**Kick-off memo: corded robotic pool cleaner**

Owners of private pools up to 50 m² want the floor, walls and waterline cleaned while they do something else. Our dealers have asked for a mid-priced corded robot. We plan 20,000 a year.

**Cost and handling**
- Factory cost: 180 euros at most, without supply box and cable.
- It must stand on a storage shelf bay 480 mm wide, 520 mm deep and 320 mm high.
- Mass: 9.5 kg at most without its cable. One person must be able to lift it out while it is still full of water.
- The owner empties the dirt at the poolside within a minute, without tools, and replaces worn scrubbing parts without tools.

**Cleaning**
- Cleaned path: at least 240 mm wide. A 50 m² floor is covered within a two-hour cycle.
- It picks up leaves, and sand down to 0.15 mm.
- Water flow with a clean filter: at least 14 m³/h.
- Dirt capacity: at least 3.5 litres, or 1 kg of wet dirt.
- Dropped in, it sinks by itself and lands the right way up.

**Supply (existing, not to be changed)**
- Poolside box: 30 V DC, 5 A, 150 W at most.
- Floating cable: 15 m long, 7 mm across, with plus, minus and data cores.

**Environment and safety**
- IP68 at 3 m depth, in chlorinated or salt water up to 35 °C, and stored in the sun.
- 1,000 running hours before any watertight part needs service.
- A 5.6 mm child-finger probe must not reach the parts that move the water, even while the owner is emptying the dirt.

Choice of processes and suppliers is open. Please bring a layout, the load cases and a list of what still needs testing.

The designer's answer:

## What the pool asks for, in numbers

- **Lifting out:** 8.3 kg of robot and 4.9 litres of water in the filter make 13.2 kg, or 130 N on the handle, if the water round the filter drains first; lifted full, it is more.
- **Depth:** 3 m of water is 0.03 MPa on everything sealed.
- **Current:** 5 A covers driving, scrubbing and pumping together.
- **Weight in water:** it must sink, yet climb. I aim at a few hundred grams; the estimate is 0.43 kg, or 4.2 N.

## Climbing sets the pump

At 15.2 m³/h (4.22 l/s), water leaves the 4,300 mm² outlet at 0.98 m/s. The thrust is 4.22 × 0.98 = 4.1 N.

A jet pointing straight away from the wall only presses. The tyres must then find 4.2 N of lift from 4.1 N of press, a friction of 1.0. Tilted 30° from the floor, rearward and up, the jet lifts 3.6 N and presses 2.1 N. The tyres add 0.6 N. The jet's line meets the floor 58 mm behind the front axle, so it presses mostly, with 1.6 N, on the front tyres, which I therefore drive: a friction of 0.4.

At the brief's 14 m³/h the thrust drops to 3.5 N and the friction needed rises to 0.85, so climbing, not dirt, asks for more. The price is backing up: 3.6 N of forward thrust beats the tyres' grip, so the pump slows whenever the robot reverses or turns.

## Choices weighed

| Choice | Alternative | Why it loses |
|---|---|---|
| Two gearmotors, each turning a wheel and a brush | Separate brush motors | Two more motors add 1.0 kg, two shaft seals and cost |
| Teeth moulded in the front wheels | Toothed tracks round both axles | They would drive the rear too, but need tensioning and run in sand |
| Propeller | Centrifugal impeller | 14 m³/h at 0.6 m head and 2,800 rpm is a specific speed near 250, well into propeller range |
| Canister lifted out under a lid | Bag under the belly | The owner must turn over a wet 8 kg robot |
| One sealed block | Three sealed motors and a sealed board | Four enclosures to close and test |
| Plastic block | Cast aluminium | Sheds heat better, but is 1.8 times as dense and needs coating and machining |

The cost aim decides the first and last rows.

## One ring gear turns wheel and brush

Each front wheel, 208 mm across, has 92 internal teeth of module 2. A 17-tooth pinion drives it, and the ring drives a 16-tooth brush gear.

- The gearmotor gives 0.55 N m at 135 rpm. The wheel gets 0.55 × 92/17 × 0.9 = 2.7 N m at 25 rpm, or 0.27 m/s.
- The brush turns 92/16 = 5.75 times as fast, 143 rpm, in the wheel's direction. Its blades sweep dirt back to the inlet.
- Assuming 5 N of blade drag at 47.5 mm, a brush takes 0.24 N m, or 1.4 N m at the wheel. About half the torque is left for driving.
- At the 1 A limit the pinion sees 0.92 N m, or 54 N at its teeth. Spread evenly over 9.5 mm of full face, that is 54 / (9.5 × 2 × 0.30) = 9.5 MPa, about a seventh of acetal's yield; fatigue is still to be worked out.

The pinion runs in its own bush and floats on the motor shaft, with a cross pin for torque. Tooth load thus stays off the shaft seal.

Wheel axles are hollow and run in split bushes directly under the tyres, so wheel load does not overhang. All four wheels share two bush mouldings.

The brushes are 125 mm long, with 19 mm between them for their support. Their blades reach 2.5 mm below the tyres and bend against the floor.

## Dirt in from below, out through the top

Two 15 × 97 mm slots behind the brushes lead into a flat duct. A rubber flap closes behind the dirt. The cage of 100 micron cloth holds about 3.9 litres, and the duct another litre. Clean water passes the grille and the propeller, then leaves through stator vanes and guard rings.

The grille's 42 slots are 4.4 mm wide, with ribs of 2.9 mm or more between them. At 5.4 mm the ribs would be 1.9 mm, and a pushed 5.6 mm probe would spread them and pass. Assuming 20 N on its round tip, each rib is wedged aside with 15 N and gives 15 × 13³ / (48 × 1,000 × 4.6) = 0.15 mm, so the slot opens to 4.7 mm. The price is flow: 2,230 mm² stay open instead of 2,690. That adds 0.62 kPa to the water way's 6 kPa, and takes 16 m³/h down to 16 / √(6.62/6) = 15.2.

The latch button, hook and spring tail are one moulding. The lid opens 92°, and the canister lifts straight out.

## Keeping 3 m of water out

The gearmotors lie across the block and the pump motor slopes in its tower. A 3.5 mm cord, squeezed by 0.8 mm (23%), closes the block. Its 16 screws stand outside the cord. Each drive shaft has one double-lip seal; the faster pump shaft has two.

The 3 mm base spans 117 mm. As a simple strip at 3 m it bears 0.03 × 117²/8 × 6/3² = 34 MPa. Cradles under the motors help, but flexing must be tested.

## Carrying it wet

The handle is a recess in the front of the deck. A thin gusset ties each end to a corner of the filter tub. I estimate 11 MPa at 130 N; the load with the tub still full must be worked out, and may ask for more than the gusset's 1.2 mm. Foam floats lie high under the deck so that the wheels hang down.

## Pieces, materials, processes

At 20,000 a year moulds pay for nearly every piece. Most drafts are 0.6°.

| Pieces | Material | Process and its demands |
|---|---|---|
| Shells, fascia, lid, band, latch carrier | ASA, for sun | Injection moulded; walls mostly 2.8 mm |
| Block, pump head, hinges | PBT-GF30, for stiff bores | Moulded; the sloping motor holes are drilled |
| Wheels, propeller | PP-GF30 | Moulded; ring teeth on the core |
| Gears, bushes, brush support, latch, catch | Acetal | Moulded |
| Tyres; brushes | TPU; TPE | Moulded; stretched or buttoned on |
| Brush cores and caps, canister, grille | PP | Moulded; cage moulded over die-cut cloth |
| Flow guide | ABS | Moulded, with slides |
| Gasket; flap; scrapers | EPDM | Pressed; die cut; cut from profile |
| Floats | Polystyrene foam | Moulded |
| Control board; latch spring | FR4; stainless steel | Two-layer board; coiled from wire |

Motors, seals, screws, pins, connectors and cable entry are bought.

## Cable, assembly and service

The cable enters at the rear through a grommet. A crimped collar, wider than the notch, takes the pull. One turn of slack lets the block be plugged in outside the robot. Inside, each lead has a loop, so it plugs in before the base closes.

Order: fascia and upper shell on the lower shell; block from below, four screws; brushes; gears; wheels; propeller, flow guide and grille; canister; lid.

Brushes unbutton in place. The propeller pulls off by hand once grille and guide are out.

## Check against the brief

| Target | Verdict |
|---|---|
| Cost | Not costed, so 180 euros isn't shown until parts and moulds are quoted; served by three motors, shared mouldings and a plastic block |
| Size | Met: 419 × 472 × 283 mm in a bay of 480 × 520 × 320 |
| Mass | Met: 8.3 kg of 9.5 |
| Lifting full of water | To be tested |
| Path 240 mm | Met in brushing: 269 mm, with 19 mm unbrushed in the middle, leaves 250; the inlet spans only 220, so pick-up at the outer ends is to be tested |
| 50 m² in two hours | To be tested; 0.27 m/s × 0.269 m is 260 m²/h in straight runs |
| Walls and waterline | To be tested; little margin for cable drag, as the flow lost at the grille's narrow slots leaves the tyres a friction of 0.4 to find, and the weight's tipping moment is not yet in that sum |
| Leaves, sand of 0.15 mm | To be tested; leaves must pass the 15 mm slots; the cloth holds the sand, but some water slips past at the latch and through the lid's vents |
| 14 m³/h | To be tested; 15.2 estimated at a full 30 V, with the drop in 15 m of cable yet to be taken off |
| 3.5 litres, 1 kg | Capacity met: 3.9 litres in the cage; carrying 1 kg to be tested |
| Sinks upright | To be tested; buoyancy acts only 4 mm above the centre of mass |
| No tools | Met for the filter; changing a brush by hand, and the minute, are to be tested |
| Supply | Met in running: 4.0 A of 5, 120 W; the 4.8 A with both wheel motors at their limit is an estimate, to be measured; a jammed pump is to be tested |
| IP68, 35 °C | To be tested; about 45 W of motor heat must leave through plastic, and the seals' maker must confirm 0.03 MPa at 2,800 rpm |
| Chlorine, salt, sun | To be tested; chlorine attacks acetal, and only the ASA is chosen for sun |
| 1,000 hours | To be tested; seals run on plain stainless shafts, which may need a hard coating, as 316 can't be hardened by heat |
| Finger probe | To be tested, with a pushed probe, at both ends of the pump; gaps are 5.0 mm between the outlet's thin guard rings, whose give I have yet to work out, and 4.4 mm at the grille, where I estimate that 20 N opens them to 4.7 mm |

Three more weak spots stay open: only the front wheels drive, the half bushes come loose when a wheel is off, and the cable plug is reached only by dropping the block. The climbing test decides the first, the bushes need a retainer, and I must ask you about the plug.

design.py (build123d, millimetres) builds the pieces and their assembly, and ends with product, the parts list, where each made piece names the folder of its shop programs. Its other words: bodies: what moves as one, the first standing still; joins: how the copies of a body hold; joints: a tree, each at 0 in the pose drawn; after: joints that move first; holds_by: the pair that keeps a setting, or hand, or load; stops: copies that meet at the end of a range; couples: gears, screws, belts and cables; rolls: how it runs on the floor; springs: their two ends; cables: drawn only; order: each copy with the way it comes from, and how far; show: about six seconds of the product at work; comes_out: pulls right out; along: threaded on before the wire is fixed; limbs: a latch, tab or flap that bends as part of its piece; yearly: how many are made in a year; spec: the ratings, loads, sizes and flows of such a product; drives: what moves each axis; tools: tool points with their payload. Part 1 of 3:

FILE: design.py
"""Corded robotic pool cleaner: two driven wheels, two brushes, a filter canister under the lid and a jet pump at the rear."""

import math
from copy import deepcopy
from functools import cache

from build123d import *

# x runs across to the robot's left, y rearward from the front axle, z up. Places on the side are (y, z), places in plan (x, y).

# ---- Mouldings and screws
WALL, THIN = 2.8, 2
DRAFT = 0.6
GAP = 0.3  # seams and running fits
SCREW, SCREW_PILOT, SCREW_HOLE, SCREW_BOSS = 4.2, 3.3, 4.6, 9
SMALL, SMALL_PILOT, SMALL_HOLE, SMALL_BOSS = 2.9, 2.3, 3.2, 6.4
PIN_D, HINGE_D, DRIVE_PIN, HINGE_PIN, LATCH_PIN = 3, 4, 14, 24, 40  # ISO 2338

# ---- Wheels and tyres
FRONT_R, REAR_R, WHEELBASE = 104, 84, 268
FRONT_X, REAR_X = 187, 178  # middle planes of the tyres
TYRE_W, TYRE_T, TREAD, TREAD_DRAFT = 45, 6.5, 1.5, 25
RIM_OVER, TYRE_UNDER = 0.85, 0.15  # each tyre is stretched by both, 1% and more
FRONT_TREADS, REAR_TREADS, SPOKES = 18, 14, 3
FRONT_AXLE, REAR_AXLE = (0, FRONT_R), (WHEELBASE, REAR_R)
AXLES = [(FRONT_AXLE, FRONT_X), (REAR_AXLE, REAR_X)]
WHEEL_TURN, TYRE_TURN = 43.6, {-1: 10, 1: 16}
# Along a wheel's axis, from the middle of its tyre
RIM_IN, RIM_OUT, WEB_AT = -19.5, 21, 9.5
AXLE_D, AXLE_TIP, AXLE_GROOVE, THRUST_AT = 24, -40, (-36, -31), 6.3
GUARD_GAP = 2.3  # from the rim to its guard; the wheel rocks and floats by 1.6 there
TUBE_BORE, TUBE_D, TUBE_END = 32, 38.5, 3
BUSH_TIP, BUSH_KEY, CATCH_W, CATCH_ROOT = -37, 5, 8, -10

# ---- Gearing: motor pinion and brush gear both run in the ring of the front wheel
MODULE, RING_TEETH, GEAR_TEETH, BRUSH_TEETH, BACKLASH, TOOTH_LEAD = 2, 92, 17, 16, 0.4, 2
GEAR_CENTRES, BRUSH_CENTRES = (MODULE * (RING_TEETH - count) / 2 for count in (GEAR_TEETH, BRUSH_TEETH))
GEAR_X, GEAR_W, SHANK_D = 167, 14, 16
SLEEVE_D, SLEEVE_IN, SLEEVE_SEAT = 21, 139, 163.5
DRIVE_DROP = 21
DRIVE_AXIS = (math.sqrt(GEAR_CENTRES**2 - DRIVE_DROP**2), FRONT_R - DRIVE_DROP)

# ---- Brushes
BRUSH_R, BRUSH_IN, BRUSH_L = 50, 9.5, 125
BRUSH_PRESS = 2.5  # the blades reach so far below the tyres, and bend against the floor
BRUSH_Z = BRUSH_R - BRUSH_PRESS
BRUSH_AXIS = (-math.sqrt(BRUSH_CENTRES**2 - (FRONT_R - BRUSH_Z) ** 2), BRUSH_Z)
BLADE_ROWS, BLADES, BLADE_SLIT, BLADE_T, BLADE_TIP, BRUSH_HUB = 18, 5, 4, 1.6, 1, 31
CORE_R, CORE_END, BRUSH_STRETCH, HEX_AF, HEX_L = 28.5, BRUSH_IN + BRUSH_L + THIN, 0.6, 11, 9
STUDS, STUD_L, STUD_HEAD, TAB_REACH, TAB_GAP = 6, 8, 12, 7, 1.2  # the strip's end tabs button over the core's studs
JOINT_TURN = -90
FLOOD_HOLES, FLOOD_D, FLOOD_R = 6, 8, 19.5  # in both ends of each roller
SUPPORT_W, SUPPORT_R, SUPPORT_TOP, STUB_D = 12.5, 28, 109, 12
KEEL_W, KEEL_END = 3.2, 25

# ---- Lower shell
BELLY, FLOOR, CHEEK_TOP, BAY_TOP = 18, 37, 90, 138
SIDE_X, GUARD_R, VISOR_Y, BAY_X, BAY_Y = 161.5, 96.5, 66, 137.5, 0.5  # at the height of the front axle
REAR_SIDE_X = SIDE_X - FRONT_X + REAR_X
SIDE_PLAN = [(SIDE_X + 1.2, -115), (SIDE_X, 0), (SIDE_X, 112, 120), (REAR_SIDE_X, 185, 120), (REAR_SIDE_X, 360)]
BAY_PLAN = [(BAY_X, BAY_Y), (BAY_X + 1, -84, 7), (175, -76), (175, -140)]
CHEEK_NOSE = (-85, 21.5, 33)
TAIL_Y, TAIL_R, TAIL_SEAM, TAIL_X, FLOOR_END = 320.5, 48, 124, 98, 262
INLET_X, INLET_Y, BRIDGE, SCRAPER_L = 110, 28, 13, 93
FOOT_SCREW, FOOT_TOP, RELEASE_D = (7, 15), 23, 7
FASCIA_SCREWS, FASCIA_SCREW_Z, FASCIA_SEAT, FASCIA_END, CUP = (-80, 0, 80), 130, -4.5, -30, 6
WELL_SCREW, TOWERS = (125, 22), [(95, 170, 69), (78, 245, 92)]
BLOCK_SCREWS = [(148, 44), (126, 250)]
FLOAT_PLAN = [(135, 12, 4), (135, 62, 50), (109, 282, 6), (148.5, 282, 6), (148.5, 183), (158, 106), (158, 12, 4)]
FLOAT_FOOT, FLOAT_RIBS, FLOAT_PEGS, PEG_TIP = 150, [(139, 40), (125, 236)], [(140, 120), (135, 250)], 182

# ---- Body: profiles from the nose round to the tail, each from the bottom up, as control points
HULL = [
    [(40, -98, 10), (40, -98, 135), (40, -92, 164), (40, -90, 168), (40, -78, 183), (40, -72, 185), (40, -20, 197), (30, 100, 230)],
    [(105, -93, 10), (105, -93, 135), (105, -85, 164), (105, -82, 168), (102, -67, 183), (101, -61, 184), (95, -15, 195), (60, 105, 230)],
    [(146, -84, 10), (146, -84, 130), (146, -70, 164), (145, -67, 168), (140, -45, 185), (137, -40, 186), (120, -8, 194), (70, 110, 230)],
    [(164, -76, 10), (163, -76, 128), (162, -57, 164), (162, -53, 168), (160, -25, 189), (155, -21, 190), (135, 2, 196), (75, 115, 230)],
    [(165, 0, 10), (164, 0, 128), (163, 0, 160), (162.7, 0, 170), (162, 2, 193), (157, 2, 194), (140, 12, 198), (78, 120, 230)],
    [(165, 55, 10), (163.5, 55, 125), (163, 55, 150), (162.4, 55, 170), (160, 55, 200), (155, 55, 206), (140, 55, 209), (80, 130, 230)],
    [(165, 115, 10), (163.5, 115, 112), (163, 115, 132), (159, 115, 142), (153, 115, 180), (147, 115, 219), (134, 115, 220), (80, 150, 230)],
    [(167, 185, 10), (164, 185, 150), (163, 185, 178), (152, 185, 188), (140, 185, 194), (135, 185, 225), (126, 185, 226), (78, 185, 230)],
    [(168, 255, 10), (165, 255, 170), (164, 255, 199), (148, 255, 208), (130, 255, 209), (126, 255, 228), (118, 255, 229), (72, 230, 230)],
    [(167, 318, 10), (164, 316, 150), (162, 314, 183), (146, 308, 194), (124, 302, 199), (119, 298, 228), (112, 294, 229), (66, 250, 230)],
    [(164, 345, 10), (161, 340, 150), (158, 336, 174), (142, 325, 184), (122, 315, 191), (116, 313, 228), (110, 306, 229), (60, 260, 230)],
    [(118, 323, 10), (118, 320, 150), (116, 318, 170), (112, 316, 180), (108, 315, 191), (104, 313, 228), (100, 306, 229), (50, 262, 230)],
    [(90, 323, 10), (90, 320, 150), (90, 318, 170), (90, 316, 180), (90, 315, 191), (90, 313, 228), (88, 306, 229), (40, 262, 230)],
]
SEAM = [(-120, 181, 0), (-60, 182, 200), (5, 189, 90), (72, 178, 60), (108, 112, 8), (195, 172, 200), (262, 192, 90), (322, 164, 20), (370, 171, 0)]
SCOOP = [(62, 250, 0), (70, 198, 16), (125, 200, 150), (215, 232, 0), (215, 250, 0)]
TUB_PLAN = [(132, 6, 6), (132, 60, 200), (104, 298, 18)]  # at TUB_LEVEL
TUB_RIM = [(-10, 213, 0), (34, 216, 2), (36, 213.5, 2), (56, 215.5, 2), (58, 220, 2), (215, 237, 400), (330, 237, 0)]
TUB_LEVEL, TUB_FLAT, TUB_STEP, TUB_FILLET, WELL_Y = 220, 88, 113.5, 14, 41.5
NOTCH_X, NOTCH_Z = 35, 207
# The crease on each side of the handle recess: sections from the tub's wall forward, each (y, x and z of its crest)
CREASE = [(4, 117, 204), (-52, 107, 185)]
VENT_D, DECK_VENTS, LID_VENTS = 3.5, [(0, 305), (60, 305), (109, 295)], [(0, y) for y in (96, 112, 128, 144)]  # they let the air out as it sinks
# Handle recess: rings from its floor up, each from the middle of the rear wall round to the front
GRIP = [
    [(25, -46, 158), (62, -46, 158), (72, -48, 158), (72, -52, 158), (62, -54, 158), (40, -55, 158)],
    [(30, -34, 159), (76, -36, 159), (90, -40, 159), (89, -54, 159), (76, -61, 159), (40, -64, 159)],
    [(32, -29, 182), (80, -29, 191), (97, -33, 189), (93.5, -53.5, 180), (80, -63, 180), (40, -68, 180)],
    [(34, -19, 197), (84, -19, 198), (102, -24, 198), (99, -56, 192), (82, -65, 192), (40, -69, 192)],
    [(36, -9, 207), (88, -10, 207), (107, -17, 207), (103, -57, 207), (84, -66, 207), (40, -70, 207)],
]
GUSSET_L, GUSSET_T, GUSSET_FOOT, GUSSET_ANGLE = 66, 1.2, 160, 50  # from each front corner of the tub to the handle recess
# Brush arch: rings from its mouth back, each from the crown down one side
ARCH = [
    [(40, -112, 154), (108, -112, 154), (142, -112, 144), (149, -112, 110), (153, -112, 60)],
    [(40, -94, 145), (104, -89, 145), (133, -84, 137), (138, -80, 108), (140, -78, 60)],
    [(40, -82, 143), (102, -78, 143), (131, -74, 134), (137, -70, 106), (138, -68, 60)],
    [(40, -40, 130), (102, -40, 130), (130, -40, 125), (136, -40, 103), (137, -40, 60)],
    [(40, 8, 109), (102, 8, 109), (129, 8, 107), (135, 8, 96), (136, 8, 60)],
]
FASCIA_LEDGE = [(60, -71.5), (84, -67), (106, -60), (120, -54), (135, -44), (149, -34), (149, 0)]  # its inner edge under the seam
BAND = [(75, 149.5, 5), (90, 192, 0)]
BAND_T, BAND_PROUD = 2.4, 0.5
BAND_SCREW, BAND_SEAT = (50, 157), -82.5
BAND_LAND, BAND_LAND_R = -76.8, 430

# ---- Lid: sections from the horns back, each (y, control points from the crown down one side)
DOME = [
    (-72, [(25, 142), (70, 143), (92, 150), (104, 176), (121, 168), (134, 158), (141, 148), (146, 120)]),
    (-40, [(25, 176), (70, 176), (99, 180), (110, 203), (130, 195), (148, 184), (153, 170), (156, 120)]),
    (-10, [(25, 211), (70, 209), (106, 207), (117, 223), (140, 214), (158, 200), (161, 188), (164, 120)]),
    (20, [(25, 235), (70, 233), (108, 229), (122, 238), (147, 231), (162, 214), (163, 200), (166, 120)]),
    (55, [(25, 252), (70, 249), (104, 244), (120, 250), (150, 242), (161, 221), (162, 205), (166, 120)]),
    (96, [(25, 264), (70, 261), (95, 254), (110, 261), (134, 249), (146, 232), (149, 216), (153, 120)]),
    (108, [(25, 269), (68, 267), (88, 259), (103, 267), (131, 251), (144, 237), (146, 217), (150, 120)]),
    (165, [(25, 271), (66, 269), (85, 260), (102, 269), (127, 260), (138, 249), (139, 221), (143, 120)]),
    (240, [(25, 266), (62, 264), (82, 260), (100, 268), (120, 265), (129, 258), (130, 226), (134, 120)]),
    (303, [(25, 256), (58, 255), (78, 255), (96, 260), (113, 260), (121, 255), (122, 228), (126, 120)]),
    (316, [(25, 252), (56, 251), (76, 252), (91, 255), (108, 256), (117, 251), (118, 226), (122, 120)]),
    (318, [(22, 215), (50, 214), (68, 213), (80, 212), (92, 210), (102, 206), (105, 195), (108, 120)]),
]
RIDGE = [
    (-25, [(6, 194), (14, 189), (18, 180), (20, 130)]),
    (-8, [(11, 221), (24, 215), (30, 203), (34, 130)]),
    (14, [(17, 251), (38, 243), (46, 224), (52, 130)]),
    (45, [(24, 275), (55, 263), (61, 240), (66, 130)]),
    (100, [(28, 284), (65, 272), (71, 255), (76, 130)]),
    (180, [(28, 281), (62, 272), (68, 256), (74, 130)]),
    (268, [(25, 268), (53, 263), (59, 250), (66, 130)]),
    (288, [(22, 262), (46, 258), (52, 246), (60, 130)]),
    (304, [(18, 234), (38, 230), (44, 220), (52, 130)]),
]
LID_EDGE = [(-100, 185.5, 0), (-55, 185.5, 100), (-10, 192.5, 150), (50, 207.5, 4), (64, 218, 10), (200, 229, 400), (295, 236, 50), (340, 236, 0)]
LID_MOUTH = [(60, 203, 200), (96, 200, 12), (112, 170, 0)]
RIB_GAP = 0.1  # over the tub's rim
BUTTON_PLAN = [(-10, -9, 25), (10, -9, 25), (24, 0.5, 30), (33.5, 17.5, 4.5), (0, 12, 90), (-33.5, 17.5, 4.5), (-24, 0.5, 30)]
BUTTON_RIBS = [(242, 14), (235, 14), (227.5, 11)]  # height and half length
BUTTON_BACK = [(-12, 209), (1.7, 228), (7, 235), (16.4, 244), (24, 249)]
HINGE, HINGE_X, LID_OPEN = (308, 217), 84, 92
POCKET_W, POCKET_Y, POCKET_Z, HINGE_SCREW_Z, HINGE_SEAT = 24, (297.5, 311), (192, 207.5), 199, 315.5
BLOCK_TOP = TUB_RIM[-1][1] - GAP
HINGE_EYE = HINGE_D + 0.1  # the pin slips into the hinge block
ARM_W, ARM_TOP, ARM_T, ARM_SCREWS, KNUCKLE_R, HEEL = 15, 243, 3, (253, 274), 5, (9, 3)
LATCH, LATCH_W, LATCH_TURN = (30, 247), 24, 4.5
HOOK, HOOK_SLOT, HOOK_RAKE = (-5, 193.5), 7.5, 0.65
CARRIER_SCREW, CARRIER_TOP, CARRIER_T = (23.5, LATCH[0]), 241, 3.4  # the screws' bosses trap the latch pin
DAM, HOLD_DOWN = (48, -11), (96, 35)
SPRING_Y, SPRING_FOOT, SPRING_L, SPRING_FREE, SPRING_D, SPRING_WIRE, PEG_L = 50, 244, 16, 21, 8, 0.8, 5

# ---- Pump: sizes along its axis start at the grille's front edge
PUMP_ANGLE = 30
PUMP = Plane((0, 252, 112), x_dir=(-1, 0, 0), z_dir=(0, math.cos(math.radians(PUMP_ANGLE)), math.sin(math.radians(PUMP_ANGLE))))
HUMP_R, RAMP = 35.5, 4  # the tub's rear floor lies RAMP above the axis
GRILLE_R, GRILLE_T, GRILLE_CONE = 43.3, 2.25, 32
SLOT_ROWS, SLOT_L, SLOT_W, SLOT_PITCH = (9, 23.5, 38), 13, 4.4, 11  # leaves ribs of 2.9 and more, which should give too little to let a pushed finger probe through; to be tested
GUIDE_R, GUIDE_BORE, GUIDE_MOUTH, GUIDE_WIDEST, GUIDE_END = 41, 37.8, 48, 72, 110
VANES, VANES_AT, GUARD_RINGS = 6, 66, (13.2, 19.6, 26, 32.3)  # gaps of 5 at most, against a child's finger
LUG = (35, 44)
PROP_R, PROP_AT, PROP_BLADES, PROP_HUB, PROP_WIDEST, PROP_ENDS = 36.8, 57, 3, 15, 51.5, (47, 65)
PROP_CRUSH = 0.1  # off each rib in its bore
PROP_SECTIONS = [(6, 4.5, 3.8, 3), (38, 25, 4.4, 1.6)]  # radius, half chord, half rise, thickness
NOSE_AT, NOSE_T, HEAD_T, HEAD_RING = -11, 4, 4, (45, 2)

# ---- Motor block
BLOCK_WALL, PAN_TOP, FLANGE, PLINTH = 3, 21, 33, 58
BLOCK_X, BARREL_R, TOWER_R = 126, 26.5, 31
BLOCK_PLAN = [(BLOCK_X, 45.5, 7), (BLOCK_X, 102, 12), (34, 168, 30), (34, 259.5, 8)]
FLANGE_W, PAN_FRONT = 11.5, 32.5
FLANGE_SCREWS = [(0, 38.7), (58, 38.7), (114, 38.7), (132.8, 86), (105.6, 125), (66.6, 153), (40.8, 195), (40.8, 244), (0, 266.3)]
FLANGE_BOSS, CHANNEL_H = 8.2, 6
GASKET_D, GASKET_SQUEEZE = 3.5, 0.8
SHAFT_D, SHAFT_FLAT, SEAL_D, SEAL_W, SEAL_BOSS = 8, 3, 16, 7, 22
DRIVE_FACE, DRIVE_PCD, DRIVE_SEAT, DRIVE_PIN_X, DRIVE_TIP = 121.5, 35, 132, 141, 147.5
PUMP_PCD, FLAT_FROM, PUMP_TIP, MOTOR_HOLE, SEAT_D = 36, 50, 61, 4.3, 10
MOTOR_PILOT, PILOT_PLAY, DRIVE_PILOT_L, PUMP_PILOT_L = 22, 0.05, 3, 2
GEARBOX, DRIVE_CAN, PUMP_CAN = (42, 42), (38.5, 57), (52, 90)  # diameter and length
NOSE_HOLES = [(0, MOTOR_PILOT), (-PUMP_PCD / 2, MOTOR_HOLE), (PUMP_PCD / 2, MOTOR_HOLE)]  # place and diameter
HEAD_TOP, PUMP_FACE = NOSE_AT + HEAD_T, NOSE_AT - NOSE_T
PUMP_SEAT, PUMP_SEAL = HEAD_TOP + 3, HEAD_TOP + 2 * SEAL_W + 0.5
CRADLE_X, STEADY_X, CRADLE_Y, STEADY_Y = 72, 45, 195, (160, 180)  # ribs under and over the gearmotors, and the pump motor
MOTOR_THREAD, MOTOR_SCREW_L, SHAFT_INSIDE, TERMINAL_AT, TERMINAL_L = 10, 20, 16, 12, 4
WASHER_BORE, WASHER_D, WASHER_T, LIP_BORE, LIP_T = 6, 9, 1, 4.6, 1.3  # bonded seal M4
SOCKET, SOCKET_D, SOCKET_SEAT, SOCKET_TOP, PLUG_PITCH, PLUG_L, PLUG_T, PLUG_TAIL = (60, 117), 16, 57, 71, 28, 9, 4, (22, 6)
PLUG_RING, PLUG_RING_AT, SOCKET_THREAD, SOCKET_END, SOCKET_FLAT = (12.5, 2), -5, 12, 47, 6.5
PLUG_SCREWS = [(SOCKET[0] + way * PLUG_PITCH / 2, SOCKET[1]) for way in (-1, 1)]
BOARD_AT, BOARD_SIZE, BOARD_HOLES, BOARD_T = (0, 90, 30), (130, 72), (120, 62), 1.6
BOARD_SCREWS = [(BOARD_AT[0] + u * BOARD_HOLES[0] / 2, BOARD_AT[1] + v * BOARD_HOLES[1] / 2) for u in (-1, 1) for v in (-1, 1)]
POLE_PITCH, POLE_HOLE, HEADER_H, LEAD_PLUG_TOP = 3.96, 1.7, 3.2, 16.5  # JST VH
HEADERS = {"right": (-9, -18, 90, 2), "left": (9, -18, 90, 2), "pump": (0, 28, 0, 2), "supply": (32, 27, 90, 3)}  # place on the board, turn, poles
GROMMET, GROMMET_Y, GROMMET_D, GROMMET_GROOVE, CABLE_D, LEAD_D = (SOCKET[0], 129.3), TAIL_Y - 1.7, 11, 3.6, 7, 1.5
ANCHOR_RIBS = [GROMMET[0] + way * 12 for way in (-1, 1)]

# ---- Filter canister
WELL_FLOOR = FLOOR + 2 * WALL
DUCT_X, DUCT_Y, DUCT_TOP, DUCT_LIP = 119, (11, 38), 224, 46
INLET_FRONT = DUCT_Y[0] + THIN
FOOT_H, FOOT_PLAY, BLEED_HOLE = 7, 0.2, (100, 214)
CAGE_X, CAGE_END, MESH_T = (113, 98), 268, 0.5  # inside the mesh
CAGE_SIDE = [(20, 121.7), (172, 123.4, 90), (CAGE_END, 186, 3), (CAGE_END, DUCT_TOP - 9.3, 3), (20, DUCT_TOP - 6.6)]
CAGE_PLAN = [(CAGE_X[0] + 1, 20), (CAGE_X[1], CAGE_END + 10)]
CAGE_TAPER = math.degrees(math.atan2(CAGE_PLAN[0][0] - CAGE_PLAN[1][0], CAGE_PLAN[1][1] - CAGE_PLAN[0][1]))
MESH_FRONT = DUCT_Y[1] + 1
CAGE_FRAME, FRAME_Z, CAGE_RIB, CAGE_RIB_W = 47, (TUB_STEP + 4.1, DUCT_TOP - THIN - 0.7), 52, 8
CAGE_TABS, TAB_W = (-84, -26, 26, 84), 16
HANDLE_Y, HANDLE_TOP = (74, 96), 258
HANDLE_WEB_T, HANDLE_WEB = 2.5, [(CAGE_FRAME - 1, 212), (CAGE_FRAME - 1, 220), (60, 229.5, 6), (CAGE_END - 1, 227, 5), (CAGE_END + 1.5, 212)]
CATCH_Y, CATCH_D, CATCH_H, CATCH_SEAT = 28, 24, 9, DUCT_TOP + 0.6
STRAP_W, STRAP_T, STRAP_END, TOOTH_Y, TOOTH_W = 16, 1.6, 69, (52, 60), 7
PORT_X, PORT_Z, FLAP_PEGS, FLAP_T = 80, (158, 201), [(-60, 209), (0, 209), (60, 209)], 1.5
FLAP_SIZE, FLAP_HOLE = (-PORT_X - 5, PORT_X + 5, PORT_Z[0] - 5, 214.5), 3.6


# ======================================================================== Features
SIDE = Plane.YZ  # sketches in (y, z), depth along x
FACING = Plane.XZ  # sketches in (x, z), depth along -y


def slope(length, angle=DRAFT):
    return abs(length) * math.tan(math.radians(angle))


def bends(corners):
    """For each corner: its place, the directions in and out, the angle between them, and its radius."""
    points = [Vector(c[0], c[1]) for c in corners]
    for a, b, c, corner in zip(points[-1:] + points[:-1], points, points[1:] + points[:1], corners):
        u, v = (b - a).normalized(), (c - b).normalized()
        yield b, u, v, math.atan2(u.cross(v).Z, u.dot(v)), corner[2] if len(corner) > 2 else 0


def grown(corners, grow):
    """The corners (u, v) or (u, v, radius) of a closed outline, moved outward by grow."""
    sense = math.copysign(1, sum(turn for _, _, _, turn, _ in bends(corners)))
    moved = []
    for at, u, v, turn, radius in bends(corners):
        at += Vector(u.Y + v.Y, -u.X - v.X) * (sense * grow / (1 + u.dot(v)))
        moved.append((at.X, at.Y, radius and max(radius + grow * math.copysign(1, turn * sense), 0.2)))
    return moved


def outline(corners, grow=0.0):
    """A closed outline of lines and tangent arcs."""
    stops = []
    for (_, u, v, turn, _), (x, y, radius) in zip(bends(corners), grown(corners, grow)):
        at, leg = Vector(x, y), radius * math.tan(abs(turn) / 2)
        stops.append((at - u * leg, at + (v - u).normalized() * (radius / math.cos(turn / 2) - radius), at + v * leg) if radius else (at,))
    edges = []
    for here, there in zip(stops, stops[1:] + stops[:1]):
        edges += [Edge.make_three_point_arc(*here)] if len(here) > 1 else []
        edges += [Edge.make_line(here[-1], there[0])] if (here[-1] - there[0]).length > 1e-6 else []
    return Wire(edges)


def rect(u0, u1, v0, v1, radius=0):
    return [(u0, v0, radius), (u1, v0, radius), (u1, v1, radius), (u0, v1, radius)]


def whole(half):
    """Half an outline, and its mirror image across u = 0."""
    return half + [(-c[0], *c[1:]) for c in reversed(half)]


def both(places):
    """Places, and their mirror images across x = 0."""
    return places + [(-p[0], *p[1:]) for p in places if p[0]]


def pair(solid):
    return [solid, solid.mirror(Plane.YZ)]


def prism(corners, start, end, on=Plane.XY, grow=0.0, draft=0.0):
    """An outline extruded from start to end, narrowing by the draft angle (widening, if that is negative)."""
    first = on.offset(start) * outline(corners, grow)
    if not draft:
        return Solid.extrude(Face(first), on.z_dir * (end - start))
    return Solid.make_loft([first, on.offset(end) * outline(corners, grow - slope(end - start, draft))], ruled=True)


def parted(corners, width, on=SIDE, grow=0.0):
    """An outline extruded both ways from a mould's parting plane, with draft."""
    less = grow - slope(width / 2)
    return Solid.make_loft([on.offset(w) * outline(corners, g) for w, g in ((-width / 2, less), (0, grow), (width / 2, less))], ruled=True)


def turned(profile, on=Plane.XY, angle=360):
    """An outline of (radius, height) revolved about the plane's normal; less than a turn lies evenly about its x axis."""
    return on * Solid.revolve(Face(Plane.XZ * outline(profile)).rotate(Axis.Z, 0 if angle == 360 else -angle / 2), angle, Axis.Z)


def post(d, start, end, at=(0, 0), on=Plane.XY, draft=DRAFT):
    """A round boss or core pin, d across at start and narrowing toward end."""
    return turned([(0, start), (d / 2, start), (d / 2 - slope(end - start, draft), end), (0, end)], on.shift_origin(on.from_local_coords((*at[:2], 0))))


def bore(d, start, end, at=(0, 0), on=Plane.XY, lead=0.0, draft=0.0):
    """A plain hole from its mouth at start, with a lead-in chamfer."""
    way = math.copysign(1, end - start)
    mouth = [(d / 2 + lead, start), (d / 2, start + way * lead)] if lead else [(d / 2, start)]
    return turned([(0, start), *mouth, (d / 2 - slope(end - start, draft), end), (0, end)], on.shift_origin(on.from_local_coords((*at[:2], 0))))


def box(x0, x1, y0, y1, z0, z1):
    return prism(rect(x0, x1, y0, y1), z0, z1)


def under(line, lift=0.0):
    """All that lies under a line drawn on the side."""
    return prism(line + [(line[-1][0], -60), (line[0][0], -60)], -250, 250, SIDE, lift)


def over(line, lift=0.0):
    return prism(line + [(line[-1][0], 340), (line[0][0], 340)], -250, 250, SIDE, -lift)


def ring_of(solids, count, first=0.0):
    """Copies at even steps about the z axis."""
    return [s.rotate(Axis.Z, first + 360 * k / count) for k in range(count) for s in solids]


def polar(radius, angle):
    return (radius * math.cos(math.radians(angle)), radius * math.sin(math.radians(angle)))


def on_pump(above, along):
    """The place on the side that lies above the pump's axis, and along it."""
    return tuple(PUMP.from_local_coords((0, above, along)))[1:]


def teeth(count, root, tip, play, level, grow=0.0):
    """An involute tooth outline at 20 degrees, with one tooth on +x; play thickens each tooth on the pitch circle."""
    pressure, pitch = math.radians(20), MODULE * count / 2
    base = pitch * math.cos(pressure)
    involute = lambda r: math.sqrt(max(r * r / base**2 - 1, 0)) - math.acos(min(base / r, 1))
    half = lambda r: math.degrees((math.pi * MODULE / 2 + play + 2 * grow) / (2 * pitch) + involute(pitch) - involute(r))
    edges, radii = [], [(root + grow, root), (pitch, pitch), (tip + grow, tip)]
    for k in range(count):
        up, down, following = ([(*polar(r, 360 * step / count + way * half(at)), level) for r, at in radii] for step, way in ((k, -1), (k, 1), (k + 1, -1)))
        edges += [Edge.make_three_point_arc(*up), Edge.make_line(up[2], down[2]), Edge.make_three_point_arc(*down[::-1]), Edge.make_line(down[0], following[0])]
    return Wire(edges)


def cut(*solids):
    add(solids, mode=Mode.SUBTRACT)


def keep(solid):
    add(solid, mode=Mode.INTERSECT)


def sculpt(rings, wall=0.0):
    """A smooth, symmetric solid of quadratic patches. Each ring is half a control polygon, from the middle outward, and is closed by a straight line; the first and last are flat. wall moves the skin inward."""
    net = [[Vector(-x, y, z) for x, y, z in reversed(ring)] + [Vector(p) for p in ring] for ring in rings]
    rows, columns = len(net), len(net[0])
    centre = sum((p for ring in net for p in ring), Vector()) / (rows * columns)
    facets = {(i, j): (net[i + 1][j + 1] - net[i][j]).cross(net[i][j + 1] - net[i + 1][j]) for i in range(rows - 1) for j in range(columns - 1)}
    sense = math.copysign(1, sum(n.dot(centre - net[i][j]) for (i, j), n in facets.items()))

    def inward(i, j):
        normals = [facets[a, b].normalized() * sense for a in (i - 1, i) for b in (j - 1, j) if (a, b) in facets]
        mean = sum(normals, Vector()).normalized()
        step = mean * (wall * len(normals) / sum(n.dot(mean) for n in normals))
        if i in (0, rows - 1):
            flat = (net[i][0] - net[i][columns // 2]).cross(net[i][-1] - net[i][columns // 2]).normalized()
            level = sum((facets[min(i, rows - 2), b].normalized() * sense).dot(flat) for b in range(columns - 1)) / (columns - 1)
            step += flat * (wall * level - step.dot(flat))
        return net[i][j] + step

    def spans(points):
        knees = [points[0], *((p + q) / 2 for p, q in zip(points[1:-2], points[2:-1])), points[-1]]
        return list(zip(knees, points[1:-1], knees[1:]))

    arcs = [spans(ring) + [(ring[-1], (ring[-1] + ring[0]) / 2, ring[0])] for ring in ([inward(i, j) for j in range(columns)] for i in range(rows))]
    patches = [Face.make_bezier_surface(patch) for strip in zip(*arcs) for patch in zip(*(spans(rail) for rail in zip(*strip)))]
    return Solid(Shell(patches + [Face(Wire([Edge.make_bezier(*arc) for arc in arcs[i]])) for i in (0, -1)]))


# ======================================================================== Skin
@cache
def hull(wall=0.0):
    return sculpt(list(zip(*HULL)), wall)


@cache
def dome(wall=0.0):
    return sculpt([[(x, y, z) for x, z in ring] for y, ring in DOME], wall)


@cache
def ridge(wall=0.0):
    return sculpt([[(x, y, z) for x, z in ring] for y, ring in RIDGE], wall)


def deck(wall=0.0):
    """The hull, less the finger scoops under the lid's edges."""
    return hull(wall) - prism(SCOOP, -200, 200, SIDE, wall)


@cache
def tub(grow=0.0):
    """The room for the filter: a deep well in front, and a floor that rises along the pump."""
    top, spread = 260, grow + slope(260 - TUB_LEVEL)
    (front_x, front_y, corner), *sides = TUB_PLAN
    knee = on_pump(RAMP, 0)[0] - (on_pump(RAMP, 0)[1] - TUB_FLAT) / math.tan(math.radians(PUMP_ANGLE))
    floor = [(-20, TUB_STEP), (102, TUB_STEP, 24), (132, TUB_FLAT, 36), (knee, TUB_FLAT, 80), on_pump(RAMP, 120)]
    with BuildPart() as room:
        add(prism(whole([(front_x - 1.5, 24), *sides]), top, 70, grow=spread, draft=DRAFT))
        cut(under(floor, -grow))
        rails = [e for f in room.faces() if f.normal_at().Z < -0.5 for e in f.edges() if abs(e.center().X) > 90 or e.center().Y > 290]
        fillet(rails, TUB_FILLET + grow)
        cut(bore(2 * (HUMP_R - grow), -190, 6, on=PUMP))
        add(prism(rect(-front_x, front_x, front_y, WELL_Y, corner), top, WELL_FLOOR - grow, grow=spread, draft=DRAFT))
        add(pair(prism(rect(HINGE_X - POCKET_W / 2, HINGE_X + POCKET_W / 2, 292, POCKET_Y[1]), POCKET_Z[0] - grow, top, grow=grow, draft=-DRAFT)))
    return room.part


def pump_window():
    """The opening under the grille, and the arch through which the flow guide leaves."""
    return turned([(0, 0), (HUMP_R + 0.3, 0), (GUIDE_R + 0.5, GRILLE_CONE), (GUIDE_R + 0.5, 150), (0, 150)], PUMP)


def tail_tab(grow=0.0):
    """The part of the rear wall that reaches down between the wheels"""
    return prism(whole([(TAIL_X - 6, TAIL_SEAM), (TAIL_X, 200)]), -304, -360, FACING, grow)


def tail_gap():
    reach = GUIDE_R + 0.5
    return PUMP * prism(whole([(reach + 1.5, -40), (reach - 0.1, 3)]), 62, 150)


def crease(sink=0.0):
    """A ridge that runs out on the deck; sunk, it gives the hollow under it."""
    return Solid.make_loft([FACING.offset(-y + sink / 2) * outline([(x - 19, z - 8 - sink), (x + 13, z - 10 - sink), (x, z - sink, 3)]) for y, x, z in CREASE], ruled=True)


def gusset():
    """A web under the deck that carries one end of the handle recess to the tub's corner"""
    x, y, corner = TUB_PLAN[0]
    web = prism(rect(-GUSSET_L, 0, -GUSSET_T / 2, GUSSET_T / 2), GUSSET_FOOT, TUB_LEVEL, draft=-0.5)
    return (Pos(x - corner / 2, y) * web.rotate(Axis.Z, GUSSET_ANGLE)) & (deck(WALL / 2) + crease(WALL / 2))


def cable_notch():
    """Open downward, so that a pull on the cable draws the grommet home; the block base closes it"""
    (x, z), r = GROMMET, GROMMET_D / 2
    return prism([(x - r - 0.3, z - 12), (x + r + 0.3, z - 12), (x + r, z + r, r - 0.1), (x - r, z + r, r - 0.1)], 8 - GROMMET_Y, -8 - GROMMET_Y, FACING)


def duct_socket():
    """A close collar in the well for the foot of the canister's duct, with a lead-in"""
    (front, back), top = DUCT_Y, WELL_FLOOR + FOOT_H
    plan = whole([(DUCT_X, front, 6), (DUCT_X + 0.3, back)])
    room = Solid.make_loft([Pos(0, 0, z) * outline(plan, g) for z, g in ((WELL_FLOOR, FOOT_PLAY), (top - 1.5, FOOT_PLAY + slope(FOOT_H)), (top + 0.1, FOOT_PLAY + 1.2))], ruled=True)
    return prism(rect(-DUCT_X - 3, DUCT_X + 3, front - 4, back + 2.5), WELL_FLOOR - 1, top, draft=DRAFT) - room


def hook_slot():
    return prism(rect(-LATCH_W / 2 - 1, LATCH_W / 2 + 1, HOOK[0], HOOK[0] + HOOK_SLOT), HOOK[1] - 1, 210, draft=-DRAFT)


def hinge_gaps():
    return pair(prism(rect(HINGE_X - POCKET_W / 2 - 0.5, HINGE_X + POCKET_W / 2 + 0.5, 305, 325), POCKET_Z[1], 245, draft=-DRAFT))


def inlet_slots(bottom, top):
    """They open within the foot of the canister's duct"""
    return pair(prism(rect(BRIDGE, INLET_X, INLET_FRONT, INLET_Y), bottom, top))


def side_wall(grow=0.0):
    """The plan of the lower shell's sides, which lean out as they rise."""
    return prism(whole(SIDE_PLAN), 0, 220, grow=grow - slope(FRONT_R), draft=-DRAFT)


def brush_bay(grow=0.0):
    return prism(whole(BAY_PLAN), 0, 220, grow=grow + slope(FRONT_R), draft=DRAFT)


def cheek_room(wall):
    """The hollow in the two cheeks that carry the brushes."""
    return side_wall(-wall) & prism([(CHEEK_NOSE[0], 240), CHEEK_NOSE, (BAY_Y + wall, BELLY + 0.6), (BAY_Y + wall + 2.5, 240)], -200, 200, SIDE, -wall) - brush_bay(wall)


def over_cheeks(lift=0.0):
    return prism([(-130, CHEEK_TOP - slope(80)), (0, CHEEK_TOP + slope(50)), (0, 230), (-130, 230)], -200, 200, SIDE).moved(Pos(0, 0, lift))


def tail(grow=0.0):
    """The side view of the belly, which sweeps up behind the pump."""
    lean = lambda z: TAIL_Y + slope(1, 1) * (z - TAIL_SEAM)
    return prism([(-20, BELLY), (lean(BELLY), BELLY, TAIL_R), (lean(240), 240), (-20, 240)], -200, 200, SIDE, grow)


def tower(x, y, top, grow=0.0):
    """A hollow pillar that carries a shell screw up to the tub"""
    return post(SCREW_BOSS + 10 + 2 * grow, FLOOR - 2 * (grow < 0), top + grow, (x, y), draft=1.5)


def screw_cup(x):
    """A cup in the bay's wall that sinks the head of a fascia screw, as (its outside, its hollow)"""
    bottom, top = FASCIA_SCREW_Z - CUP, BAY_TOP + 5
    return prism(rect(x - CUP, x + CUP, bottom, top), -2, -FASCIA_SEAT, FACING, WALL, 1), prism(rect(x - CUP, x + CUP, FASCIA_SEAT + WALL, 5), bottom, top, draft=-DRAFT)


def shell_bores():
    """Keyed seats for the half bushes and the gear bushes in one side wall"""
    seats = []
    for axis, centre in AXLES:
        mouth, end = centre + TUBE_END, centre + AXLE_GROOVE[1]
        seats += [post(TUBE_BORE, mouth, end, axis, SIDE), turned([(0, mouth - 2), (TUBE_BORE / 2 - 1.3, mouth - 2), (TUBE_BORE / 2 + 1.7, mouth + 1), (0, mouth + 1)], SIDE.shift_origin((0, *axis)))]
        seats.append(prism(rect(axis[0] - TUBE_BORE / 2 - 1.4, axis[0] + TUBE_BORE / 2 + 1.4, axis[1] - BUSH_KEY / 2 - 0.4, axis[1] + BUSH_KEY / 2 + 0.4), mouth, end, SIDE, draft=DRAFT))
    for axis, end in ((DRIVE_AXIS, SIDE_X - 5), (BRUSH_AXIS, BAY_X - 1)):
        seats += [post(SLEEVE_D, SLEEVE_SEAT, end, axis, SIDE), bore(SLEEVE_D - 0.6, SLEEVE_SEAT, SLEEVE_SEAT - 1, axis, SIDE, 0.8)]
        seats.append(prism(rect(axis[0] - 1.7, axis[0] + 1.7, axis[1], axis[1] + SLEEVE_D / 2 + 1.4), SLEEVE_SEAT, SIDE_X - 5, SIDE, draft=DRAFT))
    return seats


# ======================================================================== Shells
def make_upper_shell():
    (y, z), hinges = HOOK, both([(HINGE_X, HINGE_SCREW_Z)])
    with BuildPart() as shell:
        add([deck(), *pair(crease() & deck(-12) - deck(WALL / 2))])
        cut(under(SEAM) - tail_tab(), deck(WALL), *pair(crease(WALL + 0.3)))
        # Ribs that tie the rear wall to the tub on both sides of the cable
        ribs = Part() + [prism(rect(x - 0.7, x + 0.7, 280, 330), TAIL_SEAM + 0.5, 235, draft=-0.5) for x in ANCHOR_RIBS]
        add((ribs & deck(WALL / 2)) - tub(WALL / 2))
        # Tub, handle recess with its gussets, and the rim that the lid rests on
        add([tub(WALL) & deck(WALL / 2), sculpt(GRIP, -WALL) & hull(WALL / 2), *pair(gusset())])
        add(prism(whole(TUB_PLAN), 186, 245, grow=WALL + 0.5, draft=DRAFT) - deck(WALL * 0.75))
        cut(over(TUB_RIM), tub(), sculpt(GRIP))
        # Raked lip for the latch, seats for the hinge screws, bosses for the shell screws and pegs for the floats
        lip = prism([(y + 1, z), (y + 1, z + 10), (y - 2, z + 10), (y - 3, z + 5), (y - 5 / HOOK_RAKE, z + 5), (y, z)], -LATCH_W / 2 - 2, LATCH_W / 2 + 2, SIDE)
        seats = [post(10, -POCKET_Y[1] - 2, -HINGE_SEAT, at, FACING, 5) for at in hinges]
        bosses = [post(SCREW_BOSS + 1, WELL_FLOOR - 1, WELL_FLOOR + 11, at) for at in both([WELL_SCREW])]
        bosses += pair(prism(rect(WELL_SCREW[0], TUB_PLAN[0][0], WELL_SCREW[1] - 3.5, WELL_SCREW[1] + 3.5), WELL_FLOOR - 1, WELL_FLOOR + 10.5, draft=DRAFT))
        bosses += [post(SCREW_BOSS, top, top + 30, (x, y), draft=-DRAFT) - tub(WALL / 2) for x, y, top in both(TOWERS)]
        pegs = Part() + [post(4, PEG_TIP, 215, at, draft=-DRAFT) for at in both(FLOAT_PEGS)]
        add([lip, *seats, *bosses, pegs & deck(WALL / 2), duct_socket()])
        # Notch and slot for the latch, the water way, hinge pockets open to the rear, and the screw holes
        notch = prism(whole([(NOTCH_X - 1.5, NOTCH_Z), (NOTCH_X + 1, 220)]), 0, -12, FACING)
        holes = [bore(SCREW_HOLE, -HINGE_SEAT, 1 - POCKET_Y[1], at, FACING) for at in hinges]
        holes += [bore(SCREW_PILOT, FLOOR + WALL, WELL_FLOOR + 8.5, at, lead=0.5) for at in both([WELL_SCREW])]
        holes += [bore(SCREW_PILOT, top, top + 14, (x, y), lead=0.5) for x, y, top in both(TOWERS)]
        holes += [bore(VENT_D, 235, 220, at) for at in both(DECK_VENTS)]
        cut(notch, hook_slot(), pump_window(), tail_gap(), cable_notch(), *inlet_slots(FLOOR, WELL_FLOOR + 1), *hinge_gaps(), *holes)
    return shell.part

def make_lower_shell():
    seat, (cups, hollows) = FLOOR + WALL, zip(*[screw_cup(x) for x in FASCIA_SCREWS])
    with BuildPart() as shell:
        add(prism([(CHEEK_NOSE[0], CHEEK_TOP + 2), CHEEK_NOSE, (20, BELLY), (20, 220), (-40, 220), (-40, CHEEK_TOP + 2)], -200, 200, SIDE))
        add(tail() & box(-200, 200, 20, 360, 0, 220))
        keep(side_wall())
        cut(brush_bay(), over_cheeks(-GAP) & (side_wall(-WALL) + (box(-200, 200, -130, 0, 0, 230) - bore(2 * GUARD_R - 2, -200, 200, FRONT_AXLE, SIDE))))
        # Guards that close the ring gears of the front wheels
        brim = FRONT_X + RIM_IN - GUARD_GAP
        guard = turned([(0, 150), (GUARD_R, 150), (GUARD_R, SIDE_X + 1.5), (GUARD_R - 0.2, brim), (GUARD_R - 2, brim), (GUARD_R - 2.4, SIDE_X - 1), (0, SIDE_X - 1)], SIDE.shift_origin((0, *FRONT_AXLE)))
        guard += side_wall() & bore(2 * GUARD_R - 2, 150, 200, FRONT_AXLE, SIDE)
        add(pair(guard.cut(side_wall(-WALL), box(0, 200, -130, 130, 0, CHEEK_NOSE[1]))))
        # Rooms over and under the floor
        skirt = prism(whole([(SIDE_X, BAY_Y + 0.5), *SIDE_PLAN[2:]]), FLOOR, 0, grow=-WALL - slope(FRONT_R - seat), draft=-DRAFT)
        cut((side_wall(-WALL) - brush_bay(WALL)) & box(-200, 200, -130, 400, seat, 230), cheek_room(WALL))
        cut(skirt, side_wall(-WALL) & box(-200, 200, FLOOR_END, 400, FLOOR - 1, seat + 1))
        # Cups for the fascia screws, and the inlet with the pad for the sprue
        neck = rect(-INLET_X, INLET_X, -10, INLET_Y)
        add([*cups, post(5.6, BELLY, FLOOR, (0, INLET_Y + WALL / 2), draft=-DRAFT), (prism(neck, FLOOR, BELLY, grow=WALL, draft=DRAFT) - prism(neck, FLOOR, BELLY, draft=-DRAFT)) - brush_bay(WALL / 2)])
        foot = prism(whole([(SUPPORT_W / 2 + 0.8, BELLY - 1), (SUPPORT_W / 2 + 0.4, FOOT_TOP + GAP)]), 1, -6, FACING)
        keel = prism(whole([(KEEL_W / 2 + 0.6, BELLY), (KEEL_W / 2 + 0.3, FLOOR)]), 1, -6, FACING)
        cut(*hollows, foot, keel, *inlet_slots(FLOOR, seat))
        # The seam, with a lip over the rear wheels and a visor over each ring gear
        cut(box(-150, 150, -20, 20, BAY_TOP, 230), over(SEAM, -GAP) - (under(SEAM, 7) & prism([(176, 100), (400, 100), (400, 230), (200, 230)], -200, 200, SIDE)))
        visor = bore(2 * GUARD_R - 0.6, 150, brim - 0.1, FRONT_AXLE, SIDE) & over(SEAM, -GAP - 2.5) & box(0, 200, -VISOR_Y, VISOR_Y, 0, 230)
        add(pair(visor.cut(side_wall(1) & over(SEAM, -GAP), side_wall(-1))))
        # Opening for the motor block, its shafts and its cable
        shafts = [prism(rect(-reach, reach, DRIVE_AXIS[0] - half, DRIVE_AXIS[0] + half, 3), FLOOR, seat) for reach, half in ((DRIVE_SEAT + 6, DRIVE_PCD / 2 + 7), (DRIVE_TIP + 2, 9))]
        cut(prism(whole(BLOCK_PLAN), FLOOR, seat, grow=3), box(-GUIDE_R - 2, GUIDE_R + 2, 236, 280, FLOOR, seat), box(0, SOCKET[0] + CABLE_D / 2 + 2, SOCKET[1], 280, FLOOR, seat), *shafts)
        # Bosses, towers, ribs under the floats, axle tubes and gear seats
        bosses = [(at, FOOT_TOP) for at in both([FOOT_SCREW])] + [(at, PAN_TOP) for at in both(BLOCK_SCREWS)]
        sides = [prism(rect(x, 170, y - 1.7, y + 1.7), seat, FLOAT_FOOT, draft=DRAFT) & side_wall(-WALL / 2) for x, y in FLOAT_RIBS]
        sides += [post(TUBE_D, centre + SIDE_X - FRONT_X - 1, centre + TUBE_END, axis, SIDE) for axis, centre in AXLES]
        sides += [post(SLEEVE_D + 6.5, SIDE_X - 1.5, SLEEVE_SEAT, axis, SIDE, 3) for axis in (DRIVE_AXIS, BRUSH_AXIS)]
        add([*[post(SCREW_BOSS, FLOOR, bottom, at) for at, bottom in bosses], *[tower(*at) for at in both(TOWERS)], *[s for side in sides for s in pair(side)]])
        holes = [bore(SCREW_PILOT, bottom, FLOOR, at, lead=0.5) for at, bottom in bosses] + [bore(SCREW_HOLE, 0, 8, (x, FASCIA_SCREW_Z), FACING) for x in FASCIA_SCREWS]
        holes += [bore(SCREW_HOLE, top, top - WALL, (x, y)) for x, y, top in both(TOWERS + [(*WELL_SCREW, seat)])] + [bore(RELEASE_D, 10, 30, at) for at in both([(SIDE_X - 9, -10)])]
        cut(*holes, *[tower(*at, -WALL) for at in both(TOWERS)], *[s for hole in shell_bores() for s in pair(hole)])
    return shell.part


def band_opening(grow=0.0, back=-50):
    return prism(whole(BAND), 110, -back, FACING, grow + slope(15), DRAFT)


def band_tab(x):
    """A ledge under the band, with an upright tab for its screw"""
    sill, back = BAND[0][1], -BAND_SEAT - WALL
    ledge = prism(rect(x - 7, x + 7, sill - 5, sill + 0.5), 92, back, FACING, draft=DRAFT).cut(band_opening(back=BAND_SEAT), sculpt(ARCH, -WALL / 2))
    return ledge + prism(rect(x - 6, x + 6, sill - 1, BAND_SCREW[1] + 6, 0.5), back, -BAND_SEAT, FACING)


def fascia_hollow(wall):
    """Behind the fascia; its flanks stay thick where they pass inside the guards."""
    flanks = prism(whole([(SIDE_X - 1.4, -110), (SIDE_X - 0.1, 10)]), 0, 220, grow=-slope(FRONT_R) - 1.6 - wall, draft=-DRAFT)
    return (hull(wall) & flanks) - sculpt(ARCH, -wall)


def fascia_room(grow=0.0):
    """What the lower shell leaves free for the fascia."""
    return (over_cheeks(-grow) & side_wall(grow - WALL - GAP)).cut(*pair(box(150, 200, FASCIA_END + grow, 10, 0, 230)))


def make_fascia():
    with BuildPart() as fascia:
        add(hull())
        keep(fascia_room() - over(SEAM, -GAP))
        cut(fascia_hollow(WALL), prism(whole(FASCIA_LEDGE), 178, 190))
        # Bosses to the lower shell, and tabs that hold the band
        bosses = [post(SCREW_BOSS - 1.4, -FASCIA_SEAT, 60, (x, FASCIA_SCREW_Z), FACING, -DRAFT) for x in FASCIA_SCREWS]
        keels = [prism(rect(x - 1.9, x + 1.9, 110, FASCIA_SCREW_Z), 12, 45, FACING, draft=-DRAFT) for x in FASCIA_SCREWS]
        add((Part() + bosses + keels) - sculpt(ARCH, -WALL / 2))
        cut(sculpt(ARCH), band_opening())
        add([band_tab(x) for x, _ in both([BAND_SCREW])])
        cut(*[bore(SCREW_PILOT, -FASCIA_SEAT, 33, (x, FASCIA_SCREW_Z), FACING, 0.5) for x in FASCIA_SCREWS], *[bore(SMALL_HOLE, -BAND_SEAT, -BAND_SEAT - WALL, at, FACING) for at in both([BAND_SCREW])])
    return fascia.part


def band_land(grow=0.0):
    """All that lies behind an arc in plan, which blunts the band's upper edge inside the seam"""
    return bore(2 * (BAND_LAND_R + grow), BAND_SCREW[1], BAND[-1][1], (0, BAND_LAND + BAND_LAND_R))


def make_handle_band():
    with BuildPart() as band:
        add(hull(-BAND_PROUD))
        keep(band_opening(-GAP) - over(SEAM, -GAP))
        bosses = [post(SMALL_BOSS, -BAND_SEAT, 100, at, FACING, -DRAFT) for at in both([BAND_SCREW])]
        cut(hull(BAND_T - BAND_PROUD).cut(*bosses))
        cut(band_land())
        cut(*[bore(SMALL_PILOT, -BAND_SEAT, 7.6 - BAND_SEAT, at, FACING, 0.4) for at in both([BAND_SCREW])])
    return band.part


def make_left_float():
    """Expanded polystyrene that fills the room under the deck, so that the robot sinks slowly and wheels down"""
    with BuildPart() as block:
        add(prism(FLOAT_PLAN, FLOAT_FOOT, 235, draft=1))
        keep(deck(WALL + 0.8))
        cut(*[bore(3.4, 235, PEG_TIP - 2, at) for at in FLOAT_PEGS])
    return block.part


def make_right_float():
    with BuildPart() as block:
        add(mirror(make_left_float(), Plane.YZ, mode=Mode.PRIVATE))
    return block.part


def scraper_section():
    grip, ledge = WALL / 2 - 0.3, PAN_TOP - BELLY + 0.1
    back = PAN_FRONT - INLET_Y - WALL / 2 - 0.1
    return [(-grip - 1.4, 7), (-grip - 1.4, -2), (0.4, -3), (4, -14), (5.2, -14), (back, -2), (back, ledge), (back + 2, ledge), (back + 2, 7), (grip, 7), (grip, 0), (-grip, 0), (-grip, 7)]


def make_scraper():
    """A soft blade that grips the rear lip of the inlet; the block base's edge traps its ledge"""
    with BuildPart() as scraper:
        with BuildSketch(SIDE):
            add(Face(outline(scraper_section())))
        extrude(amount=SCRAPER_L / 2, both=True)
    return scraper.part


# ======================================================================== Lid
def lid_trim(lift=0.0):
    return under(LID_EDGE, lift) + prism(whole(LID_MOUTH), -2, 100, FACING, lift) + (hull(-BAND_PROUD - lift) & box(-116, 116, -60, -15, 180, 210))


def make_lid():
    plan, arms, carrier = whole(TUB_PLAN), both([(HINGE_X, y) for y in ARM_SCREWS]), both([CARRIER_SCREW])
    seat, peg = SPRING_FOOT + SPRING_L, SPRING_FOOT + PEG_L + (SPRING_Y + 2.7 - LATCH[0]) * math.sin(math.radians(LATCH_TURN))
    fence = lambda corners, low, outer, inner: prism(corners, low, 270, grow=outer, draft=-DRAFT) - prism(corners, low, 270, grow=inner, draft=DRAFT)
    fin = lambda x, front, back, low: prism(rect(x - 0.7, x + 0.7, front, back), low, 275, draft=-DRAFT)
    with BuildPart() as lid:
        add([dome(), ridge()])
        cut(dome(WALL) + ridge(WALL), lid_trim())
        # A rib closes on the tub's rim, and a dam on the deck before the latch, so that the pump draws through the filter
        (x, y), rim = DAM, TUB_PLAN[0][1]
        gaps = [prism(whole([(x, 205), (x - 1, 275)]), 10, -20, FACING), *pair(prism(whole([(ARM_W / 2 + 0.6, 230), (ARM_W / 2 + 0.5, ARM_TOP - 2.5)]), -290, -310, FACING).moved(Pos(HINGE_X, 0)))]
        rib = fence(plan, 210, 2.1, 0.8).cut(under(TUB_RIM, RIB_GAP), *gaps)
        dam = fence(rect(-x, x, y, rim + 20, 4), 190, 0.7, -0.7).cut(hull(-GAP), box(-60, 60, rim - WALL - 1, 40, 180, TUB_RIM[0][1] + RIB_GAP + 1.5), box(-60, 60, rim - 1.4, 40, 180, 280))
        # Fins that hold the canister down and brace the hinge bosses, bosses for the latch carrier, and the seat of the spring
        (x, y), (front, back) = HOLD_DOWN, ARM_SCREWS
        brace = fin(HINGE_X, front - 45, back + 18, ARM_TOP) & over([(front - 45, 262), (front - 6, ARM_TOP + 0.2), (back + 12, ARM_TOP + 0.2), (back + 18, 257)])
        rib += [*pair(fin(x, y - 6, y + 6, DUCT_TOP + GAP)), *pair(brace), *[post(SMALL_BOSS, ARM_TOP, 275, at, draft=-DRAFT) for at in arms]]
        bosses = [post(SMALL_BOSS - 0.4, CARRIER_TOP, 290, at, draft=-DRAFT) for at in carrier] + [post(SPRING_D + 0.5, seat, 290, (0, SPRING_Y), draft=-DRAFT)]
        add([Part(rib) & dome(WALL / 2), dam & (dome(WALL / 2) + ridge(WALL / 2)), (Part() + bosses) & ridge(WALL / 2), post(SPRING_D - 2.4, seat, peg, (0, SPRING_Y))])
        holes = [bore(SMALL_PILOT, ARM_TOP, ARM_TOP + 12, at, lead=0.4) for at in arms] + [bore(SMALL_PILOT, CARRIER_TOP, CARRIER_TOP + 14, at, lead=0.4) for at in carrier]
        cut(*holes, post(3.2, peg, seat + 11, (0, SPRING_Y)), prism(BUTTON_PLAN, 205, 270), *[bore(VENT_D, 290, 270, at) for at in LID_VENTS])
    return lid.part


def before_button_back(grow=0.0):
    return parted(BUTTON_BACK + [(24, 280), (-40, 280), (-40, 209)], 80, grow=grow)


def make_latch():
    """Button, hook and spring tail in one, drawn where it sits in the lid."""
    (y, z), (py, pz) = HOOK, LATCH
    hook = [(y + 0.3, z - 0.5), (y - 2, z - 0.5 + 2.3 * HOOK_RAKE), (y - 2, z), (y + 1.5, z - 5), (y + 3, z - 5), (y + 3, 224), (y + 0.3, 222)]
    tail = [(10, 239.2), (py, CARRIER_TOP + 1), (py + 6, CARRIER_TOP), (SPRING_Y + 5, CARRIER_TOP), (SPRING_Y + 5, SPRING_FOOT), (py + 4, SPRING_FOOT), (py - 3, pz - 2.3), (11, 241.7)]
    with BuildPart() as latch:
        add(ridge(-0.4))
        keep(prism(BUTTON_PLAN, 205, 270, grow=-0.5) & before_button_back())
        lenses = [prism([(-half, height), (0, height - 2, 40), (half, height), (0, height + 2, 40)], 30, -30, FACING) for height, half in BUTTON_RIBS]
        add(((Part() + lenses) & ridge(-1.3)) - ridge(0.8))
        spine = [(11, 240.5), (py, pz - 3), (SPRING_Y - 5, SPRING_FOOT - 1), (SPRING_Y - 5, SPRING_FOOT + 1), (py + 1, pz + 5), (py - 4, pz + 4.5), (11, 242.8)]
        add([parted(hook, LATCH_W), parted(tail, LATCH_W), parted(spine, 4), *pair(post(8, 0, LATCH_W / 2 + 0.3, LATCH, SIDE)), post(SPRING_D - 2.4, SPRING_FOOT - 1, SPRING_FOOT + PEG_L, (0, SPRING_Y))])
        cut(*pair(post(PIN_D + 0.2, 0, LATCH_W, LATCH, SIDE, -DRAFT)))
    return latch.part


def make_latch_spring():
    with BuildPart() as spring:
        add(turned(rect(SPRING_D / 2 - SPRING_WIRE, SPRING_D / 2, 0, SPRING_L)))
    return spring.part


def make_latch_carrier():
    (py, pz), inner, wing, low = LATCH, LATCH_W / 2 + 0.8, CARRIER_SCREW[0] + 5.5, CARRIER_TOP - CARRIER_T
    plate = whole([(inner + 1, SPRING_Y - 10), (inner + 1, py - 5), (wing, py - 5, 4), (wing, py + 8, 4), (inner + 5, SPRING_Y + 6, 3)])
    with BuildPart() as carrier:
        add(prism(plate, low, CARRIER_TOP, draft=1))
        ear = prism([(py - 6, low), (SPRING_Y + 5, low), (SPRING_Y + 4, CARRIER_TOP + 2), (py + 5, pz + 4.5, 5), (py - 5, pz + 4.5, 4.5)], 0, 30, SIDE)
        add(pair(ear & prism(rect(inner, inner + 3, 0, 80), low, pz + 6, draft=DRAFT)))
        cut(bore(PIN_D - 0.05, -20, 20, LATCH, SIDE), *[bore(SMALL_HOLE, low, CARRIER_TOP, at) for at in both([CARRIER_SCREW])])
    return carrier.part


def arm_channel():
    y, z = HINGE
    return prism([(230, 200), (y - 5.6, 200), (y - 6, z + 11), (y - 13, ARM_TOP - ARM_T, 10), (230, ARM_TOP - ARM_T)], -10, 10, SIDE) & prism(rect(-5, 5, 220, 320), 200, ARM_TOP, draft=DRAFT)


def make_hinge_arm():
    """Its heel meets the hinge block when the lid is open."""
    (y, z), (reach, half), nose = HINGE, HEEL, ARM_SCREWS[0] - 7
    with BuildPart() as arm:
        add(parted([(nose, ARM_TOP), (y - 9, ARM_TOP, 16), (y + 4.2, z + 2), (y - 4.2, z - 2), (y - 17, ARM_TOP - 14, 10), (nose, ARM_TOP - 8, 2)], ARM_W))
        add([parted(rect(y, y + reach, z - half, z + half), ARM_W - 1), post(2 * KNUCKLE_R, 0, ARM_W / 2, HINGE, SIDE), post(2 * KNUCKLE_R, 0, -ARM_W / 2, HINGE, SIDE)])
        cut(*pair(post(2.8, ARM_W / 2, 1, (y - 2.2, z + 7), SIDE)))  # cores out the neck
        cut(arm_channel(), bore(HINGE_D + GAP, -ARM_W, ARM_W, HINGE, SIDE), *[bore(SMALL_HOLE, ARM_TOP - ARM_T, ARM_TOP, (0, at)) for at in ARM_SCREWS])
    return arm.part


def make_hinge_block():
    """Its cheeks close the gap in the tub's rim; the pocket's walls trap the pin."""
    (y, z), (front, back), (floor, sill) = HINGE, POCKET_Y, POCKET_Z
    half, inner = POCKET_W / 2 - 0.2, ARM_W / 2 + 0.4
    with BuildPart() as block:
        add(prism([(front, floor), (back - 0.2, floor + 0.2), (back - 0.2, sill + 0.8), (y + 6, z - 5), (y + 6, z + 6, 5), (front + 4, z + 6.3), (front + 3.6, BLOCK_TOP - 0.2), (front, BLOCK_TOP)], -half, half, SIDE))
        keep(prism(rect(-half, half, 180, 240), -front, -y - 7, FACING, draft=DRAFT))
        cut(prism(rect(-inner, inner, 180, 240), -front - 2.5, -y - 7, FACING, draft=-DRAFT), prism(rect(-inner, inner, z - 2, 240), 1 - front, -front - 2.5, FACING))
        heel = y - HEEL[1] / math.sin(math.radians(LID_OPEN)) + HEEL[0] * math.cos(math.radians(LID_OPEN))
        add(prism(rect(-inner - 1, inner + 1, z - HEEL[0] - 0.5, z - KNUCKLE_R - 0.6), -front - 1, -heel, FACING, draft=DRAFT))
        add(post(SCREW_BOSS, -front - 1, -back, (0, HINGE_SCREW_Z), FACING))
        cut(bore(SCREW_PILOT, -back, -front - 2.5, (0, HINGE_SCREW_Z), FACING, 0.5), bore(HINGE_EYE, -half - 1, half + 1, HINGE, SIDE))
    return block.part
